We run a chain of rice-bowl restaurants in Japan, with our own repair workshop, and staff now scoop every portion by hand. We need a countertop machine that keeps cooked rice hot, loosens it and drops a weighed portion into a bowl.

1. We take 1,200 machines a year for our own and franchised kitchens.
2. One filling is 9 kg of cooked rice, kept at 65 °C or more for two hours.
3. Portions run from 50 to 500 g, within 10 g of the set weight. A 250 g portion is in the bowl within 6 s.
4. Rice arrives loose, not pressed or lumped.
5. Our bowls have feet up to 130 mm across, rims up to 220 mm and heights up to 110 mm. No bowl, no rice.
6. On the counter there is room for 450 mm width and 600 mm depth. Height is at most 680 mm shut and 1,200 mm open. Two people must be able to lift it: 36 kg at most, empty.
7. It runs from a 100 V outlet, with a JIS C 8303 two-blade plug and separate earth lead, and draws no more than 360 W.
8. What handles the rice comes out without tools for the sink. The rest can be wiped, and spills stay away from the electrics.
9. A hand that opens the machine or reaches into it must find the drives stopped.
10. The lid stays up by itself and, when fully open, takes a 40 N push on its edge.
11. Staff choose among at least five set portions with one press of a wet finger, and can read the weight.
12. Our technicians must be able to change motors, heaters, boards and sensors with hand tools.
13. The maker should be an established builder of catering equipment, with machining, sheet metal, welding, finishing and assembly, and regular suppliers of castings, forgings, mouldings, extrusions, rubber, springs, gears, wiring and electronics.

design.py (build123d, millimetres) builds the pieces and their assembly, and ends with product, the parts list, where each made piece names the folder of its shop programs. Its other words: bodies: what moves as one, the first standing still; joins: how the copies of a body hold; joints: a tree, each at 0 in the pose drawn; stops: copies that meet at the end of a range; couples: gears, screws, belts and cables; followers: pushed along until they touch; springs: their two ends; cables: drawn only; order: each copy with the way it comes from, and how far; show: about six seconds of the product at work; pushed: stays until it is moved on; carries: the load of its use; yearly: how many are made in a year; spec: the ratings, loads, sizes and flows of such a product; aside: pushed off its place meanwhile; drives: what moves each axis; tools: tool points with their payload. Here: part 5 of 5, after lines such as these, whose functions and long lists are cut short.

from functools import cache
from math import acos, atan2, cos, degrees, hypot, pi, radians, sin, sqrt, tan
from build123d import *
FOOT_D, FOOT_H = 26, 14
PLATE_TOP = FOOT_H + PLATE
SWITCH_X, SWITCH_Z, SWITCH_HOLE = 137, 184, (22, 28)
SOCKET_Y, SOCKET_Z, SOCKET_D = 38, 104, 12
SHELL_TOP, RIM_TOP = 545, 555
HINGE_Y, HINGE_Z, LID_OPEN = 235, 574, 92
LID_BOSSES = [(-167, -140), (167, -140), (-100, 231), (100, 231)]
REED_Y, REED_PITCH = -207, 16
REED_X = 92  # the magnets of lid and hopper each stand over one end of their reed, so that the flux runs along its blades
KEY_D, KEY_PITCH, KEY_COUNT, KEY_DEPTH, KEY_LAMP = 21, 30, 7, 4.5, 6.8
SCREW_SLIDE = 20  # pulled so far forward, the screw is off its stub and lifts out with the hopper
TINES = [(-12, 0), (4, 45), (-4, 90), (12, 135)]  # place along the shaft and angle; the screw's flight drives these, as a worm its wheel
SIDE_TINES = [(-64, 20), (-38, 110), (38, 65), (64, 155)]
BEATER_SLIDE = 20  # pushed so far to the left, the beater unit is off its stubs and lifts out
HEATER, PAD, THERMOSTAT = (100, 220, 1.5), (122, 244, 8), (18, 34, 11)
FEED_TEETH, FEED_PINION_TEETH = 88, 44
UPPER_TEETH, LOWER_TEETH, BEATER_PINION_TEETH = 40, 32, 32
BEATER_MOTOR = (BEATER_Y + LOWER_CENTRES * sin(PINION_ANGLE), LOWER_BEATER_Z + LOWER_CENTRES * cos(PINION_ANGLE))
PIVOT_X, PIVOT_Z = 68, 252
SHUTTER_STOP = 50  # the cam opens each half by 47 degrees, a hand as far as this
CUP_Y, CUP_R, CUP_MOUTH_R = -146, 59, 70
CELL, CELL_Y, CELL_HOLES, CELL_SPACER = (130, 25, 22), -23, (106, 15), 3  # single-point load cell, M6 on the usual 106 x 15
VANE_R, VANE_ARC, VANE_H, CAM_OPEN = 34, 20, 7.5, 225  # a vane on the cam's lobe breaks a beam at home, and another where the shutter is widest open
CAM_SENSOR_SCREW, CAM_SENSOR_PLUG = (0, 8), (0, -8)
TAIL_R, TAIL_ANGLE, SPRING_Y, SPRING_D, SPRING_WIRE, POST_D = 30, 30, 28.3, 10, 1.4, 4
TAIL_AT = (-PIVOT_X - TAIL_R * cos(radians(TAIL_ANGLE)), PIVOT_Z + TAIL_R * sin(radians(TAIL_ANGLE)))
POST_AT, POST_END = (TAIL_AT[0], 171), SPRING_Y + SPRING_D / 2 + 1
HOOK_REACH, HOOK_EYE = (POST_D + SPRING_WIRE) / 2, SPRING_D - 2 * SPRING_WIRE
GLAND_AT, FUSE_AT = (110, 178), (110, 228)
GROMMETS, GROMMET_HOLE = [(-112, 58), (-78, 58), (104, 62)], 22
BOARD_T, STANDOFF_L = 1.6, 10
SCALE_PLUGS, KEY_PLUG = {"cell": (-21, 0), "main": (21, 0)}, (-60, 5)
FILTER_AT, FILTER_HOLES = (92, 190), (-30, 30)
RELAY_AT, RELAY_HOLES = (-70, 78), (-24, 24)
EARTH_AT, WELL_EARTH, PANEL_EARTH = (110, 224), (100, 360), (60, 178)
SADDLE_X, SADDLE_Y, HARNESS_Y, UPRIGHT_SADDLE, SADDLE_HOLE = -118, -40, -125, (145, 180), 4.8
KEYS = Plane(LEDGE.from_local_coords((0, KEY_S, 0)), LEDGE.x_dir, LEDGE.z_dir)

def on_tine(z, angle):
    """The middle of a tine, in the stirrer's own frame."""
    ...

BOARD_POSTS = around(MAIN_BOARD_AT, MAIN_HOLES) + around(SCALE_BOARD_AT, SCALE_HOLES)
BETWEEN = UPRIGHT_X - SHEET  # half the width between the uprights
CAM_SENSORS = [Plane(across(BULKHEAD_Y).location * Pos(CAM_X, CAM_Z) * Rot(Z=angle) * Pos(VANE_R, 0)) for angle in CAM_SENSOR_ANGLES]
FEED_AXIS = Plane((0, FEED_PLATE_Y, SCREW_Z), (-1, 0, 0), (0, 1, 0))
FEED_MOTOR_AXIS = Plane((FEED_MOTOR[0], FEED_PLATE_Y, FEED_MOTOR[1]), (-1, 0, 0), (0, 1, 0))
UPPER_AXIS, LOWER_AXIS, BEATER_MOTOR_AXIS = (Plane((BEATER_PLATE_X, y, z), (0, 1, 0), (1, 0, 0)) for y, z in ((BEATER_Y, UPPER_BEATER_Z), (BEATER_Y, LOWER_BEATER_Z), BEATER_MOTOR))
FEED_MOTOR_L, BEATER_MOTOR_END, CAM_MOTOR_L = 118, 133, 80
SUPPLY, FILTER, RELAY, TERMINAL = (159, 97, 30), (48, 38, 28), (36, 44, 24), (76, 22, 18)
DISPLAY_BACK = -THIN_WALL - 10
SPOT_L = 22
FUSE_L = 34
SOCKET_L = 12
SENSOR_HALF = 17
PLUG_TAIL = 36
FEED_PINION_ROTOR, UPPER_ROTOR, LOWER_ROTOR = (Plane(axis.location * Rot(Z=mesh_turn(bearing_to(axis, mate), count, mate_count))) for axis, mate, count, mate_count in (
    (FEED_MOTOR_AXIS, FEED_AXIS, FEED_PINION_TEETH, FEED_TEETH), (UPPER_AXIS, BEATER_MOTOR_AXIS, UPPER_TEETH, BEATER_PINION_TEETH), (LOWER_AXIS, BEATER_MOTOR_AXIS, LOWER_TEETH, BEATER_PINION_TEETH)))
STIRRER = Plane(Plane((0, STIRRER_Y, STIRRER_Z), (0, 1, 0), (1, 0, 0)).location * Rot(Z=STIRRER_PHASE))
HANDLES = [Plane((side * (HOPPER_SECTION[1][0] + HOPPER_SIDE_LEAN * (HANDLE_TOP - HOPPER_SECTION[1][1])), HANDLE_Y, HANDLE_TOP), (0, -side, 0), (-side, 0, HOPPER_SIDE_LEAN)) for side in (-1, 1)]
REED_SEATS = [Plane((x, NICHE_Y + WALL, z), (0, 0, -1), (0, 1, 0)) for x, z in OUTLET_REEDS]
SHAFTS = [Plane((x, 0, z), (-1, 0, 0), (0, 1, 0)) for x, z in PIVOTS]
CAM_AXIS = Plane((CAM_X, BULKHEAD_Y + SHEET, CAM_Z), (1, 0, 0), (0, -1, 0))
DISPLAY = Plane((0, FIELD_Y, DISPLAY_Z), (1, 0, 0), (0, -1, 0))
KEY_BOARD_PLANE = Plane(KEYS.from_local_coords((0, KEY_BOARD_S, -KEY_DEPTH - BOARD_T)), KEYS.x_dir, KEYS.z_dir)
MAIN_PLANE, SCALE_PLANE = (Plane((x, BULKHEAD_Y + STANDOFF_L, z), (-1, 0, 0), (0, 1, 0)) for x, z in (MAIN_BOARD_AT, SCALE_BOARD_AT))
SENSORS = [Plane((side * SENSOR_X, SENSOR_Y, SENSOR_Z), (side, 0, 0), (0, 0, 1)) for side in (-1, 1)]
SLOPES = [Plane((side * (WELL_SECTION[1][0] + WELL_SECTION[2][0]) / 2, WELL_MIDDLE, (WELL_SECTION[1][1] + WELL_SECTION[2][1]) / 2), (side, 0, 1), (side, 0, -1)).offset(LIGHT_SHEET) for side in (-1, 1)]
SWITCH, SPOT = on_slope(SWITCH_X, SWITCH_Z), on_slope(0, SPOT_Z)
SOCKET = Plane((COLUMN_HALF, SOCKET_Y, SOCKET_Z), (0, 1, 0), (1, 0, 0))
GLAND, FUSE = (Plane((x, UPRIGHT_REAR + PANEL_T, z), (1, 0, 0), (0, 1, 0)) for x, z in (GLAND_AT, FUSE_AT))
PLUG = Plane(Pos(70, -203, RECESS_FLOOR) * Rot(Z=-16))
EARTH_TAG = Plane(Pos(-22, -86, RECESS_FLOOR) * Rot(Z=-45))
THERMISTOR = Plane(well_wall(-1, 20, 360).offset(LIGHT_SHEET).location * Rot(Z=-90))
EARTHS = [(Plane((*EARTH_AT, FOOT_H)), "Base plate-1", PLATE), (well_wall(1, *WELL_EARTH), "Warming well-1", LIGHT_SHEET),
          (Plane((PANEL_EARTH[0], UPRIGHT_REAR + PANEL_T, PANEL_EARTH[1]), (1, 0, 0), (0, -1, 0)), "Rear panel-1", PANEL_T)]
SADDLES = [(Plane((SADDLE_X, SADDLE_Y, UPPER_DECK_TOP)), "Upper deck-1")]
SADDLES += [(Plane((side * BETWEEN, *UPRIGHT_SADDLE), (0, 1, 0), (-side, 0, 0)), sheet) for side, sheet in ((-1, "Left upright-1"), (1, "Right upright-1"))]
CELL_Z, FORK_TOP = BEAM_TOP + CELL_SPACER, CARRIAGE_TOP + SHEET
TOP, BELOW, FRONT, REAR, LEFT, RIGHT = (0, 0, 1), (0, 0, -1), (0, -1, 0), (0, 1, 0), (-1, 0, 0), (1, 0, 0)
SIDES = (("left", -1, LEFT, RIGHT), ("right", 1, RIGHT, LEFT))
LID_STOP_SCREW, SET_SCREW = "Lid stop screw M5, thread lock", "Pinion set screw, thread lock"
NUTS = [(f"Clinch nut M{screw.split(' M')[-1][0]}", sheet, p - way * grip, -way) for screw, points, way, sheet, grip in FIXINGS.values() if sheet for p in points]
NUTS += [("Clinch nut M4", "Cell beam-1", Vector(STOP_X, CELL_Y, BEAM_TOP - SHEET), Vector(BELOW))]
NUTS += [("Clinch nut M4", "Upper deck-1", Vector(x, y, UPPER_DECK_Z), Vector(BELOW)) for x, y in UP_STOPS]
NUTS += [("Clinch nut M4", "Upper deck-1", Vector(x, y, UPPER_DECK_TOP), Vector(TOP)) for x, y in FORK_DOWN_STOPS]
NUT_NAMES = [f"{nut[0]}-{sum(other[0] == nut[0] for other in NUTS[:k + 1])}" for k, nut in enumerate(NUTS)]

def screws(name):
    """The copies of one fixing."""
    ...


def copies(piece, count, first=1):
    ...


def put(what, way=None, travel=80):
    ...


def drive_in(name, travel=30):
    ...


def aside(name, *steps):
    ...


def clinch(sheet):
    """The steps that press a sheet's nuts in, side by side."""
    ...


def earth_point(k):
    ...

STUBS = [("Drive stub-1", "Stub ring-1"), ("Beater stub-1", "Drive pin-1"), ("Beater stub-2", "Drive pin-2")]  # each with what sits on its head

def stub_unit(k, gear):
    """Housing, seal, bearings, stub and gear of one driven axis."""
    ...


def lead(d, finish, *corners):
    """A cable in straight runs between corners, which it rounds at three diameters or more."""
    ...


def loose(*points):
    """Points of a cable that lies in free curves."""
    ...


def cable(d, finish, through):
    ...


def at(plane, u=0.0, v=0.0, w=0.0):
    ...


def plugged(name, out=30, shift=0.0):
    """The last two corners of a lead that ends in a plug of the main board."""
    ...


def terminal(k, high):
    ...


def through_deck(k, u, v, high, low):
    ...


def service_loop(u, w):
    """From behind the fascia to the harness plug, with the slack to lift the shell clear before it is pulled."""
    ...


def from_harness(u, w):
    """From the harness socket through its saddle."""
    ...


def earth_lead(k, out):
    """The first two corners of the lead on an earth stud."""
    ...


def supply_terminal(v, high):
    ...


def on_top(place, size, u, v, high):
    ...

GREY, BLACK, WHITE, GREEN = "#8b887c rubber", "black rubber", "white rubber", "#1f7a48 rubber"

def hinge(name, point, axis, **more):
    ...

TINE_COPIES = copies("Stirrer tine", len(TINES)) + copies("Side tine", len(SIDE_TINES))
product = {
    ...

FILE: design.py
    "joins": [
        # Nuts, standoffs, studs and the shutter's stops are clinched, so that the sheet flows into their groove
        *[[copy, nut[1], "press"] for copy, nut in zip(NUT_NAMES, NUTS)],
        *[[copy, "Bulkhead-1", "press"] for copy in copies("Standoff", len(BOARD_POSTS))],
        *[[f"Earth stud-{k}", sheet, "press"] for k, (_, sheet, _) in enumerate(EARTHS, 1)], *[[copy, "Carriage-1", "press"] for copy in copies("Shutter stop", 2)],
        *[[f"Bush-{k}", "Carriage-1", "press"] for k in range(1, 5)],
        *[[f"Cross pin-{k}", f"Shutter shaft-{2 - k % 2}", "press"] for k in range(1, 5)],
        *[[f"Lip seal-{k}", f"Bearing housing-{k}", "press"] for k in range(1, 4)],
        *[[f"Bearing inner ring-{k}", STUBS[(k - 1) // 2][0], "press"] for k in range(1, 7)], *[[pin, shaft, "press"] for shaft, pin in STUBS[1:]],
        # The inserts are knurled and set in hot
        *[[f"Insert-{k}", owner, "press"] for k, owner in enumerate(["Beater housing-1"] * 2 + ["Spring sector-1"] + ["Lid-1"] * len(LID_BOSSES), 1)],
        ["Lid gasket-1", "Inner lid-1", "press"], *[[copy, "Base deck-1", "press"] for copy in copies("Deck plug", 2)],
        *[[f"{name} plug-1", f"{name} socket-1", "press"] for name in ("Sensor", "Harness")],  # they are plugged in and latch
        ["Hopper-1", "Hopper magnet-1", "overmould"], ["Cup-1", "Cup magnet-1", "overmould"], ["Left shutter-1", "Shutter magnet-1", "overmould"], ["Right shutter-1", "Shutter magnet-2", "overmould"],
        *[[copy, "Hopper-1", "weld"] for copy in copies("Hopper handle", 2)], ["Tip pin-1", "Mouth plate-1", "weld"], *[[copy, "Stirrer shaft-1", "weld"] for copy in TINE_COPIES],
        *[[f"{end} liner-1", "Warming well-1", "glue"] for end in ("Front", "Rear")],  # the laps, and the rear liner's collar, are sealed with food-grade silicone
        *[[f"Hub boot-{k}", f"Bearing housing-{k + 1}", "press"] for k in (1, 2)],  # stretched over it
        ["Power switch-1", "Bay wall-1", "snap"], ["Harness socket-1", "Upper deck-1", "snap"], *[[f"Wire saddle-{k}", sheet, "snap"] for k, (_, sheet) in enumerate(SADDLES, 1)],
        ["Lid magnet-1", "Lid-1", "glue"], ["Badge-1", "Lid-1", "glue"], ["Lid insulation-1", "Lid-1", "glue"],
        ["Key plate-1", "Fascia-1", "glue"],  # a frame of sealing tape, which is cut to change the key board
        ["Floor insulation-1", "Warming well-1", "glue"], ["Thermistor-1", "Warming well-1", "glue"],
        *[[f"{piece}-{k}", other.format(k), "glue"] for k in (1, 2) for piece, other in (
            ("Vent cap", "Lid-1"), ("Magnet keeper", "Bay wall-1"), ("Heater", "Warming well-1"), ("Side insulation", "Heater-{}"), ("Sensor cover", "Bowl sensor-{}"))],
        # What comes out for washing
        ["Hopper-1", "Warming well-1", "rests"], ["Beater housing-1", "Front liner-1", "rests"], ["Outlet sleeve-1", "Front liner-1", "rests"], ["Cup-1", "Cup fork-1", "rests"],
        ["Mains plug-1", "Base deck-1", "rests"], ["Earth tag-1", "Base deck-1", "rests"],
    ],
    "joints": [
        hinge("lid", (0, HINGE_Y, HINGE_Z), LEFT, range=[0, LID_OPEN], holds_by=["Torque hinge-1", "Torque hinge shaft-1"]),
        hinge("feed screw", FEED_AXIS.origin, REAR),
        hinge("feed pinion", FEED_MOTOR_AXIS.origin, REAR),
        hinge("stirrer", STIRRER.origin, LEFT, lifts_off=True),
        hinge("upper beater", UPPER_AXIS.origin, LEFT),
        hinge("lower beater", LOWER_AXIS.origin, LEFT),
        hinge("beater pinion", BEATER_MOTOR_AXIS.origin, LEFT),
        hinge("shutter cam", CAM_AXIS.origin, FRONT),
        hinge("right shutter", SHAFTS[1].origin, FRONT, range=[0, SHUTTER_STOP]),
        hinge("left shutter", SHAFTS[0].origin, FRONT, range=[-SHUTTER_STOP, 0]),
    ],
    "stops": [
        {"joint": "lid", "at": 0, "between": ["Lid-1", "Rim-1"]},
        *[{"joint": "lid", "at": LID_OPEN, "between": [f"{LID_STOP_SCREW}-{k}", f"Hinge post-{k}"]} for k in (1, 2)],
        {"joint": "right shutter", "at": 0, "between": ["Right shutter-1", "Left shutter-1"]},
        {"joint": "right shutter", "at": SHUTTER_STOP, "between": ["Drive sector-1", "Shutter stop-1"]},
    ],
    "couples": [
        {"follows": "feed pinion", "drive": "feed screw", "ratio": -FEED_TEETH / FEED_PINION_TEETH, "between": ["Feed pinion-1", "Feed gear-1"]},
        {"follows": "beater pinion", "drive": "lower beater", "ratio": -LOWER_TEETH / BEATER_PINION_TEETH, "between": ["Beater pinion-1", "Lower beater gear-1"]},
        {"follows": "upper beater", "drive": "beater pinion", "ratio": -BEATER_PINION_TEETH / UPPER_TEETH, "between": ["Upper beater gear-1", "Beater pinion-1"]},
        {"follows": "left shutter", "drive": "right shutter", "ratio": -1, "between": ["Spring sector-1", "Drive sector-1"]},
    ],
    "followers": [
        {"joint": "right shutter", "between": ["Drive sector-1", "Shutter cam-1"], "toward": -1},
        {"joint": "stirrer", "between": ["Stirrer tine-1", "Feed screw-1"], "pushed": True},  # the flight takes one tine after the other along: a turn in eight
    ],
    "springs": [{"copy": "Shutter spring-1", "from": ["frame", [POST_AT[0], SPRING_Y, POST_AT[1] - HOOK_REACH]], "to": ["left shutter", [TAIL_AT[0], SPRING_Y, TAIL_AT[1] + HOOK_REACH]]}],
    "drives": [  # peak: at the drivers' current limits
        {"joint": "feed screw", "by": ["Feed motor-1", "Feed motor shaft-1"], "rated": 7, "peak": 10.5, "speed": 180},
        {"joint": "lower beater", "by": ["Beater motor-1", "Beater motor shaft-1"], "rated": 0.68, "peak": 0.95, "speed": 1500},
        {"joint": "shutter cam", "by": ["Shutter motor-1", "Shutter motor shaft-1"], "rated": 0.7, "peak": 1.2, "speed": 450},
    ],
    "tools": [{"on": "Cup-1", "at": [0, CUP_Y - CUP_R + 1, PIVOT_Z + 5], "payload_kg": 0.5}],
    "carries": [{"on": ["Hopper-1"], "newtons": 90}, {"on": ["Left shutter-1", "Right shutter-1"], "newtons": 5}],
    # Mains, 100 V 3.6 A: plug, cord, terminal block, fuse T 6.3 A, two-pole switch, filter, terminal block; from there the supply, and through the
    #   solid-state relay both heaters, 1 A each, with their own thermostat and thermal fuse. Earth: cord, terminal block, and a stud of their own in
    #   base plate, warming well and rear panel; the supply from the base plate's.
    # 24 V, 6.5 A, from the supply to the main board's "power" plug: display, spotlight, bowl sensors, the heater relay's input and the 5 V converter.
    # Motor rail, 24 V, 5.6 A at most, behind the main board's interlock relay: feed motor 2.9 A and beater motor 1.9 A, each on a DRV8871 with its Hall
    #   encoder in the same lead; shutter motor 0.8 A on a third DRV8871. The lid and hopper reed switches in series ("guard" plug) feed the relay's coil
    #   and charge the rail through a resistor; the controller reads that loop and the rail, closes the relay on a charged rail only, and finds a welded contact.
    # The same loop runs on through a reed switch at each shut shutter half and one at the cup ("outlet" plug) to a gate, without which the bridges of screw and beaters get no signal.
    # 5 V, 0.5 A, from the converter: controller, encoders, cam sensors, thermistor, key board, and the scale board, which excites the load cell.
    # No two plugs of a board are alike. The shell's leads part at the harness plug on the upper deck.
    "cables": [  # each lead is one sheath round all its cores
        cable(7, GREY, loose(at(PLUG, 0, PLUG_TAIL, 9), at(PLUG, 0, PLUG_TAIL + 14, 10), (98, -118, 40), (110, -62, 40), (135, -26, 42), (175, -16, 46), (204, -42, 44), (186, -76, 42), (148, -86, 39.5), (126, -60, 48),
                             (150, -32, 54), (192, -32, 55), (220, -66, 34), (244, -98, 9), (280, -122, 4), (330, -130, 4), (346, -80, 4), (285, 2, 4), (236, 70, 4), (220, 150, 4), (214, 244, 4), (172, 294, 4),
                             (118, 308, 16), (100, 310, 76), (104, 310, 146), at(GLAND, 0, 0, 48), at(GLAND, 0, 0, 26), at(GLAND, 0, 0, 20), at(GLAND, 0, 0, -8), at(GLAND, 0, 0, -16), (109, 170, 168), (105, 116, 120), *terminal(7, 60)[::-1])),
        cable(2, GREEN, loose(at(PLUG, -5, 12, 15), at(PLUG, -12, 22, 24), (44, -186, 34), (22, -182, 29), (2, -158, 28), (-26, -122, 28), at(EARTH_TAG, 0, -10, 2), at(EARTH_TAG, 0, 0, 2))),
        cable(2.5, BLACK, loose(at(SENSORS[1], 0, SENSOR_HALF, 1.5), at(SENSORS[1], 0, SENSOR_HALF + 8, -2), (184, -84, 37), (188, -20, 37), (191, 30, 37.6), (198, 68, 48), (192, 72, 84), at(SOCKET, 23, -2, 10), at(SOCKET, 16, 0, 10))),
        cable(2.5, BLACK, loose(at(SENSORS[0], 0, -SENSOR_HALF, 1.5), at(SENSORS[0], 0, -SENSOR_HALF - 8, -2), (-186, -88, 37), (-199, -72, 35), (-203, -62, 16), (-184, -54, 3), (0, -50, 1.5), (190, -56, 1.5), (210, -34, 1.6),
                                (214, -2, 5), (211, 32, 22), (204, 74, 46), (194, 76, 85), at(SOCKET, 24, -1, 11), at(SOCKET, 16, 0, 11))),
        lead(2.6, GREEN, *earth_lead(1, 66 - FOOT_H), *terminal(8, 66)[::-1]),
        lead(2.6, GREEN, *earth_lead(2, 26), *through_deck(2, -3.5, 3.5, 350, 280), (114, 96, 250), terminal(8, 0)[0] + (2, -7, 0)),
        lead(2.6, GREEN, *earth_lead(3, 32), (64, 210, 84), (116, 110, 84), terminal(8, 0)[0] + (4, 7, 0)),
        lead(2.6, GREEN, (EARTH_AT[0] - 4, EARTH_AT[1], PLATE_TOP + 0.8), (EARTH_AT[0] - 4, EARTH_AT[1], 58), *supply_terminal(32, 58)),
        lead(4.5, BLACK, *terminal(6, 100), (BETWEEN - 12, UPRIGHT_SADDLE[0], 140), (BETWEEN - 12, UPRIGHT_SADDLE[0], FUSE_AT[1]), at(FUSE, 0, 0, -FUSE_L - 30), at(FUSE, 0, 0, -FUSE_L)),
        lead(4.5, BLACK, *terminal(5, 80), (141, 60, 80), (141, 22, 80), (141, 22, 158), at(SWITCH, 4, -SWITCH_HOLE[1] / 2, -17)),
        lead(4.5, BLACK, at(SWITCH, -2, -SWITCH_HOLE[1] / 2, -17), (135, 22, 158), (135, 22, 90), (135, 130, 90), *on_top(FILTER_AT, FILTER, 14, 0, 90)),
        lead(4.5, BLACK, *terminal(4, 76), *on_top(FILTER_AT, FILTER, -14, 0, 76)),
        lead(4.5, BLACK, *terminal(3, 68), *supply_terminal(16, 68)),
        lead(4.5, BLACK, *terminal(0, 62), *on_top(RELAY_AT, RELAY, 0, 14, 62)),
        lead(4, WHITE, at(SLOPES[0], 0, 0, THERMOSTAT[2]), at(SLOPES[0], 0, 0, 40), *through_deck(0, -3.5, 0, 365, 280), (12 - BETWEEN, UPRIGHT_SADDLE[0], 240), (12 - BETWEEN, UPRIGHT_SADDLE[0], 130), *terminal(1, 100)[::-1]),
        lead(4, WHITE, at(SLOPES[1], 0, 0, THERMOSTAT[2]), at(SLOPES[1], 0, 0, 40), *through_deck(2, 3.5, 3, 365, 280), (56, 100, 255), (56, 103, 150), *terminal(2, 100)[::-1]),
        lead(5, "red rubber", *supply_terminal(-28, 110)[::-1], *plugged("power", 60)),
        lead(3, BLACK, *on_top(RELAY_AT, RELAY, 0, -14, 100)[::-1], (-101, 85, 110), *plugged("heater", 39)),
        lead(5, BLACK, at(FEED_MOTOR_AXIS, 0, 0, -FEED_MOTOR_L), at(FEED_MOTOR_AXIS, 0, 0, -FEED_MOTOR_L - 22), *through_deck(0, 3, 0, 321, 285), (-118, 86, 262), *plugged("feed", 40)),
        lead(4.5, BLACK, at(BEATER_MOTOR_AXIS, BEATER_MOTOR_END, 0, -19), *through_deck(2, -2, -3, BEATER_MOTOR[1], 272), (8, 82, 272), *plugged("beater", 36)),
        lead(3.5, BLACK, at(CAM_AXIS, 0, 0, -CAM_MOTOR_L), at(CAM_AXIS, 0, 0, -CAM_MOTOR_L - 22), (30, 140, 160), *plugged("shutter", 70)),
        lead(2.5, GREY, at(CAM_SENSORS[0], *CAM_SENSOR_PLUG, -6), at(CAM_SENSORS[0], *CAM_SENSOR_PLUG, -40), *plugged("cam", 30, -1.5)),
        lead(2.5, GREY, at(CAM_SENSORS[1], *CAM_SENSOR_PLUG, -6), at(CAM_SENSORS[1], *CAM_SENSOR_PLUG, -34), (30, 70, 236), *plugged("cam", 26, 1.5)),
        lead(3.5, GREY, (CELL[0] / 2, CELL_Y, CELL_Z + 11), (124, CELL_Y, CELL_Z + 11), (130, 5, 296), (130, 78, 296), at(SCALE_PLANE, *SCALE_PLUGS["cell"], 32), at(SCALE_PLANE, *SCALE_PLUGS["cell"], BOARD_T)),
        lead(3.5, GREY, at(SCALE_PLANE, *SCALE_PLUGS["main"], BOARD_T), at(SCALE_PLANE, *SCALE_PLUGS["main"], 42), (20, 88, 170), *plugged("scale", 42)),
        lead(3.5, GREY, at(SOCKET, 0, 0, -SOCKET_L), (120, SOCKET_Y, SOCKET_Z), (-10, 80, SOCKET_Z), *plugged("bowl", 34)),
        lead(3, BLACK, at(SPOT, 0, 0, -SPOT_L), at(SPOT, 0, 0, -SPOT_L - 20), (-34, 27, 172), (-34, 27, 110), (-86, 74, 110), *plugged("spot", 28)),
        lead(2, WHITE, at(THERMISTOR, 0, 10, 2), (-60, 45, 360), *through_deck(1, 4, 3, 350, 285), (-101, 72, 255), *plugged("warmth", 26)),
        lead(3.5, GREY, at(DISPLAY, -30, -22, DISPLAY_BACK + 4), at(DISPLAY, -30, -52, DISPLAY_BACK + 4), (SADDLE_X + 2, -208, 433), *service_loop(2, 2)),
        lead(3.5, GREY, at(KEY_BOARD_PLANE, *KEY_PLUG), at(KEY_BOARD_PLANE, *KEY_PLUG, -24), (SADDLE_X + 7, -216, 402), *service_loop(7, -2)),
        *[lead(2, BLACK, (x - 12 * k, REED_Y, SHELL_TOP + 1.5), (40 * k, REED_Y, SHELL_TOP + 4.5), (1.5 * k, REED_Y, SHELL_TOP + 4.5), (1.5 * k, REED_Y, 528 - 1.5 * k),
               (SADDLE_X - 5 + 1.5 * k, REED_Y, 528 - 1.5 * k), (SADDLE_X - 5 + 1.5 * k, REED_Y, 426), *service_loop(1.5 * k - 5, 2))
          for x, k in ((REED_X, 1), (-REED_X, -1))],
        lead(3.5, GREY, *from_harness(2, 2), *through_deck(1, -4, -1, 332, 285), (-86, 78, 258), *plugged("display", 32)),
        lead(3.5, GREY, *from_harness(7, -2), *through_deck(1, 1, -4, 330, 285), (-68, 78, 258), *plugged("keys", 32)),
        lead(3, BLACK, *from_harness(-5, 2), *through_deck(1, -1, 4.5, 340, 280), (-42, 72, 255), *plugged("guard", 26)),
        *[lead(1.4, BLACK, at(reed, 12, -v, 1.5), at(reed, reed.origin.Z - 229, -v, 3), (u, -40, 213), (u, 30, 213), (u - 24, 30, 165), (u - 24, 30, 116), (u - 23, 72, 116), *plugged("outlet", 26, -u))
          for reed, k in zip(REED_SEATS, (-1, 1, 3)) for v in (-0.75, 0.75) for u in (1.5 * k + v,)],
        lead(2, BLACK, (REED_X - 12, REED_Y + 5, SHELL_TOP + 1.5), (12 - REED_X, REED_Y + 5, SHELL_TOP + 1.5)),
    ],
    "order": [  # leads are laid, and the scale's stops set, before the covers go on
        put("Base plate-1"), *clinch("Base plate-1"), *earth_point(1), put(copies("Foot", 4), BELOW, 15), put(copies("Base rail", 2), BELOW, 15), drive_in("rails"),
        put(["Power supply-1", "Mains filter-1", "Heater relay-1", "Terminal block-1"], TOP), drive_in("supply"), drive_in("mains parts", 40),
        put("Base deck-1", TOP), drive_in("deck wells"), drive_in("deck bosses"), put(copies("Deck plug", 2), TOP, 10),
        *[step for k, (hand, _, _, inward) in enumerate(SIDES, 2) for step in (
            aside(f"{hand} upright", put(f"{hand.title()} upright-1"), *clinch(f"{hand.title()} upright-1"), put(f"Wire saddle-{k}", inward, 10)), put(f"@{hand} upright", TOP), drive_in(f"{hand} upright"))],
        aside("bulkhead", put("Bulkhead-1"), *clinch("Bulkhead-1"), put(copies("Standoff", len(BOARD_POSTS)), FRONT, 15),
              put(["Shutter motor-1", "Shutter motor shaft-1"], REAR, 30), drive_in("cam motor"), put(copies("Cam sensor", 2), FRONT, 15), drive_in("cam sensors"),
              put("Shutter cam-1", FRONT, 15), put("Cam washer-1", FRONT, 10), drive_in("cam"), put(["Main board-1", "Scale board-1"], REAR, 30), drive_in("boards")),
        put("@bulkhead", FRONT, 300), drive_in("left bulkhead"), drive_in("right bulkhead"),
        aside("carriage", put("Carriage-1"), *clinch("Carriage-1"), put(copies("Bush", 2), FRONT, 10), put(copies("Bush", 2, 3), REAR, 10), put("Long spring post-1", REAR, 10), put(copies("Shutter stop", 2), FRONT, 20)),
        aside("spring sector", put("Spring sector-1"), put("Insert-3", REAR, 12), put("Short spring post-1", REAR, 10)),
        aside("scale", put("Cell beam-1"), *clinch("Cell beam-1"), put("Cell spacer-1", TOP, 25), put("Load cell-1", TOP, 25), drive_in("cell"),
              put("Down stop-1", BELOW, 15), put("Lock nut-1", BELOW, 10), put("Cell spacer-2", TOP, 10), put("@carriage", TOP, 140), put("Cup fork-1", TOP, 10), drive_in("carriage"), drive_in("fork"),
              put(copies("Shutter shaft", 2), FRONT, 90), put(copies("Cross pin", 4), BELOW, 20), put(copies("E-clip", 2), BELOW, 20), put(copies("Detent ring", 2), FRONT, 115),
              put("Drive sector-1", REAR, 25), put("@spring sector", REAR, 25), put(copies("E-clip", 2, 3), BELOW, 12), put("Shutter spring-1", REAR, 20)),
        put("@scale", FRONT, 200), drive_in("left beam"), drive_in("right beam"),
        aside("right cover", put("Right side cover-1"), put("Sensor socket-1", RIGHT, 20), put("Panel nut-2", LEFT, 15)),
        put("Left side cover-1", LEFT, 40), put("@right cover", RIGHT, 40),
        *[step for hand, side, *_ in SIDES for step in ({"put": screws(f"{hand} cover")[:2], "path": [[-40 * side, 0, 0], [0, 200, 0]]}, {"put": screws(f"{hand} cover")[2:], "path": [[-40 * side, 0, 0], [0, 0, 100]]})],
        aside("bay", put("Bay wall-1"), put(["Power switch-1", "Power switch rocker-1"], SWITCH.z_dir, 30), put("Spotlight-1", SPOT.z_dir, 30), put("Panel nut-1", -SPOT.z_dir, 25), put(copies("Magnet keeper", 2), FRONT, 10),
              put(copies("Interlock switch", 3, 3), REAR, 10), drive_in("outlet reeds"), put(copies("Reed nut", 6), REAR, 10)),
        put("@bay", FRONT, 260),
        aside("feed drive", put("Feed plate-1"), *clinch("Feed plate-1"), put(["Feed motor-1", "Feed motor shaft-1"], FRONT, 40), drive_in("feed motor"), *stub_unit(1, "Feed gear-1"),
              put("Feed pinion-1", REAR, 30), put(f"{SET_SCREW}-1", FEED_PINION_ROTOR.x_dir, 15)),
        aside("beater drive", put("Beater plate-1"), *clinch("Beater plate-1"), put(["Beater motor-1", "Beater motor shaft-1"], LEFT, 40), drive_in("beater motor"),
              *stub_unit(2, "Upper beater gear-1"), *stub_unit(3, "Lower beater gear-1"), put(copies("Hub boot", 2), LEFT, 40), put("Beater pinion-1", RIGHT, 30), put(f"{SET_SCREW}-2", REAR, 15)),
        aside("well", put("Warming well-1"), *clinch("Warming well-1"), *earth_point(2), *[put(f"{piece}-{k}", slope.z_dir, 20) for piece in ("Heater", "Side insulation") for k, slope in enumerate(SLOPES, 1)],
              put("Floor insulation-1", BELOW, 15), put("Thermistor-1", THERMISTOR.z_dir, 8)),
        aside("upper deck", put("Upper deck-1"), *clinch("Upper deck-1"), put([*copies("Grommet", len(GROMMETS)), "Wire saddle-1", "Harness socket-1"], TOP, 10), put("Front liner-1", TOP, 30), drive_in("front liner"),
              put("@feed drive", TOP, 30), drive_in("feed plate"), put("@beater drive", RIGHT, 45), drive_in("beater plate"), put(copies("Lock nut", 2, 5), BELOW, 10)),
        put("@upper deck", TOP), put(copies("Up stop", 3), TOP, 25), put(copies("Lock nut", 3, 2), TOP, 10), drive_in("fork down stops", 28),
        *[step for hand, _, outward, _ in SIDES for step in (aside(f"{hand} frame", put(f"{hand.title()} side frame-1"), *clinch(f"{hand.title()} side frame-1")),
                                                             put(f"@{hand} frame", outward, 70), drive_in(f"{hand} frame"), drive_in(f"{hand} ear"))],
        drive_in("niche ears"), {"put": ["Rear liner-1"], "path": [[0, -42, 0], [0, 0, 240]]}, drive_in("rear liner"),
        put(copies("Well spacer", 4), TOP, 15), {"put": ["@well"], "path": [[0, 0, 20], [0, -22, 0], [0, 0, 220]]}, put(copies("Sealing washer", 4), TOP, 10), drive_in("well"),
        put("Waist band-1", TOP, 250), drive_in("band", 120),
        {"put": copies("Tie spacer", 4), "path": [[0, 0, -30]]}, drive_in("left ties"), drive_in("right ties"),
        *[step for k, (hand, *_) in enumerate(SIDES, 1) for step in (aside(f"{hand} post", put(f"Hinge post-{k}"), *clinch(f"Hinge post-{k}")), {"put": [f"@{hand} post"], "path": [[0, 20, 0], [0, 0, 8], [0, 60, 0]]},
                                                                     {"put": copies("Post spacer", 2, 2 * k - 1), "path": [[0, 0, 8], [0, 70, 0]]}, drive_in(f"{hand} hinge post"))],
        {"put": ["Harness plug-1"], "path": [[0, -15, 0], [0, 0, 90], [0, -130, 0]]},
        aside("keys", put("Key plate-1"), put(copies("Button", KEY_COUNT), -KEYS.z_dir, 12), put("Key board-1", -KEYS.z_dir, 12), drive_in("key board")),
        aside("fascia", put("Fascia-1"), put("@keys", FRONT, 40), put("Bezel-1", FRONT, 20), put("Display-1", REAR, 40), drive_in("display")),
        aside("bracket", put("Panel bracket-1"), *clinch("Panel bracket-1")),
        aside("shell", put("Upper shell-1"), put("@bracket", BELOW, 180), put(copies("Interlock switch", 2), TOP, 10), drive_in("reeds"), put("@fascia", FRONT, 50), drive_in("fascia")),
        put("@shell", TOP, 230), put("Rim-1", TOP, 60), drive_in("left rim"), drive_in("right rim"),
        aside("beaters", put("Beater housing-1"), put(copies("Insert", 2), LEFT, 12), put(copies("Beater", 2), LEFT, 160), put("Beater cover-1", LEFT, 20), drive_in("beater cover")),
        put("Outlet sleeve-1", TOP, 260),
        {"put": ["@beaters"], "path": [[-BEATER_SLIDE, 0, 0], [0, 0, 260]]},
        aside("mouth plate", put("Mouth plate-1"), put("Tip pin-1", REAR, 10)),
        # The hopper, the cup and the shutter halves are moulded round their magnets
        aside("hopper", put("Hopper magnet-1"), put("Hopper-1", BELOW, 20), *[put(f"Hopper handle-{k}", place.z_dir, 20) for k, place in enumerate(HANDLES, 1)], put("Hopper seal-1", FRONT, 15),
              put("Feed screw-1", FRONT, 280), put("@mouth plate", FRONT, 45), drive_in("mouth plate", 10)),

        put("@hopper", TOP, 260) | {"aside": {"Feed screw-1": [0, -SCREW_SLIDE, 0]}},
        aside("stirrer", put("Stirrer shaft-1"), *[put(copy, (STIRRER.location * on_tine(*place).location).z_axis.direction, 80) for copy, place in zip(TINE_COPIES, TINES + SIDE_TINES)]), put("@stirrer", TOP, 170),
        aside("cup", put("Cup magnet-1"), put("Cup-1", BELOW, 20)), put("@cup", FRONT, 180),
        *[step for k, (hand, *_) in enumerate(SIDES, 1) for step in (aside(f"{hand} half", put(f"Shutter magnet-{k}"), put(f"{hand.title()} shutter-1", BELOW, 20)), put(f"@{hand} half", FRONT, 170))],
        *[aside(f"{hand} arm", put(f"{hand.title()} hinge arm-1"), *clinch(f"{hand.title()} hinge arm-1"), drive_in(f"{hand} lid stop")) for hand, *_ in SIDES],
        aside("lid", put("Lid-1"), put(copies("Insert", 4, 4), BELOW, 20), put(["Badge-1", *copies("Vent cap", 2)], TOP, 10), put(["Lid magnet-1", "Lid insulation-1"], BELOW, 60),
              put("@left arm", BELOW, 50), put("@right arm", BELOW, 50), drive_in("hinge arms"), put("Inner lid-1", BELOW, 60), drive_in("inner lid"), put("Lid gasket-1", BELOW, 15)),
        put("@lid", TOP, 60),
        *[{"put": [f"Torque hinge-{k}", f"Torque hinge shaft-{k}"], "path": [[-9.5 * side, 0, 0], [0, 40, 0]]} for k, (_, side, _, _) in enumerate(SIDES, 1)], put(copies("E-clip", 2, 5), REAR, 25),
        aside("rear panel", put("Rear panel-1"), *earth_point(3), put(["Cord gland-1", "Fuse holder-1"], REAR, 40), put(["Gland nut-1", "Panel nut-3"], FRONT, 40)),
        {"put": ["@rear panel"], "path": [[0, 14, 0], [0, 0, -4], [0, 60, 0]]}, drive_in("left panel"), drive_in("right panel"),
        *[step for k, (hand, _, outward, _) in enumerate(SIDES, 1) for step in (
            aside(f"{hand} sensor", put(f"Sensor bracket-{k}"), put(f"Bowl sensor-{k}", TOP, 10), drive_in(f"{hand} sensor", 10), put(f"Sensor cover-{k}", TOP, 25)),
            put(f"@{hand} sensor", outward, 40), drive_in(f"{hand} bracket", 11))],
        put("Sensor plug-1", RIGHT, 20), put(["Mains plug-1", "Earth tag-1"], TOP, 30),
    ],
    "show": [
        {"move": {"lid": LID_OPEN}, "seconds": 1.2}, {"move": {"lid": 0}, "seconds": 1},
        {"move": {"feed screw": 360, "lower beater": 3000}, "seconds": 2, "steady": True},
        {"light": True, "seconds": 0.4}, {"move": {"shutter cam": CAM_OPEN}, "seconds": 1}, {"move": {"shutter cam": 360}, "seconds": 0.6},
    ],
    "spec": {"size": [None, 526, 610], "grams": 32000, "volts": 100, "watts": 360, "hot": {"Heater-1": 90, "Heater-2": 90}},
}
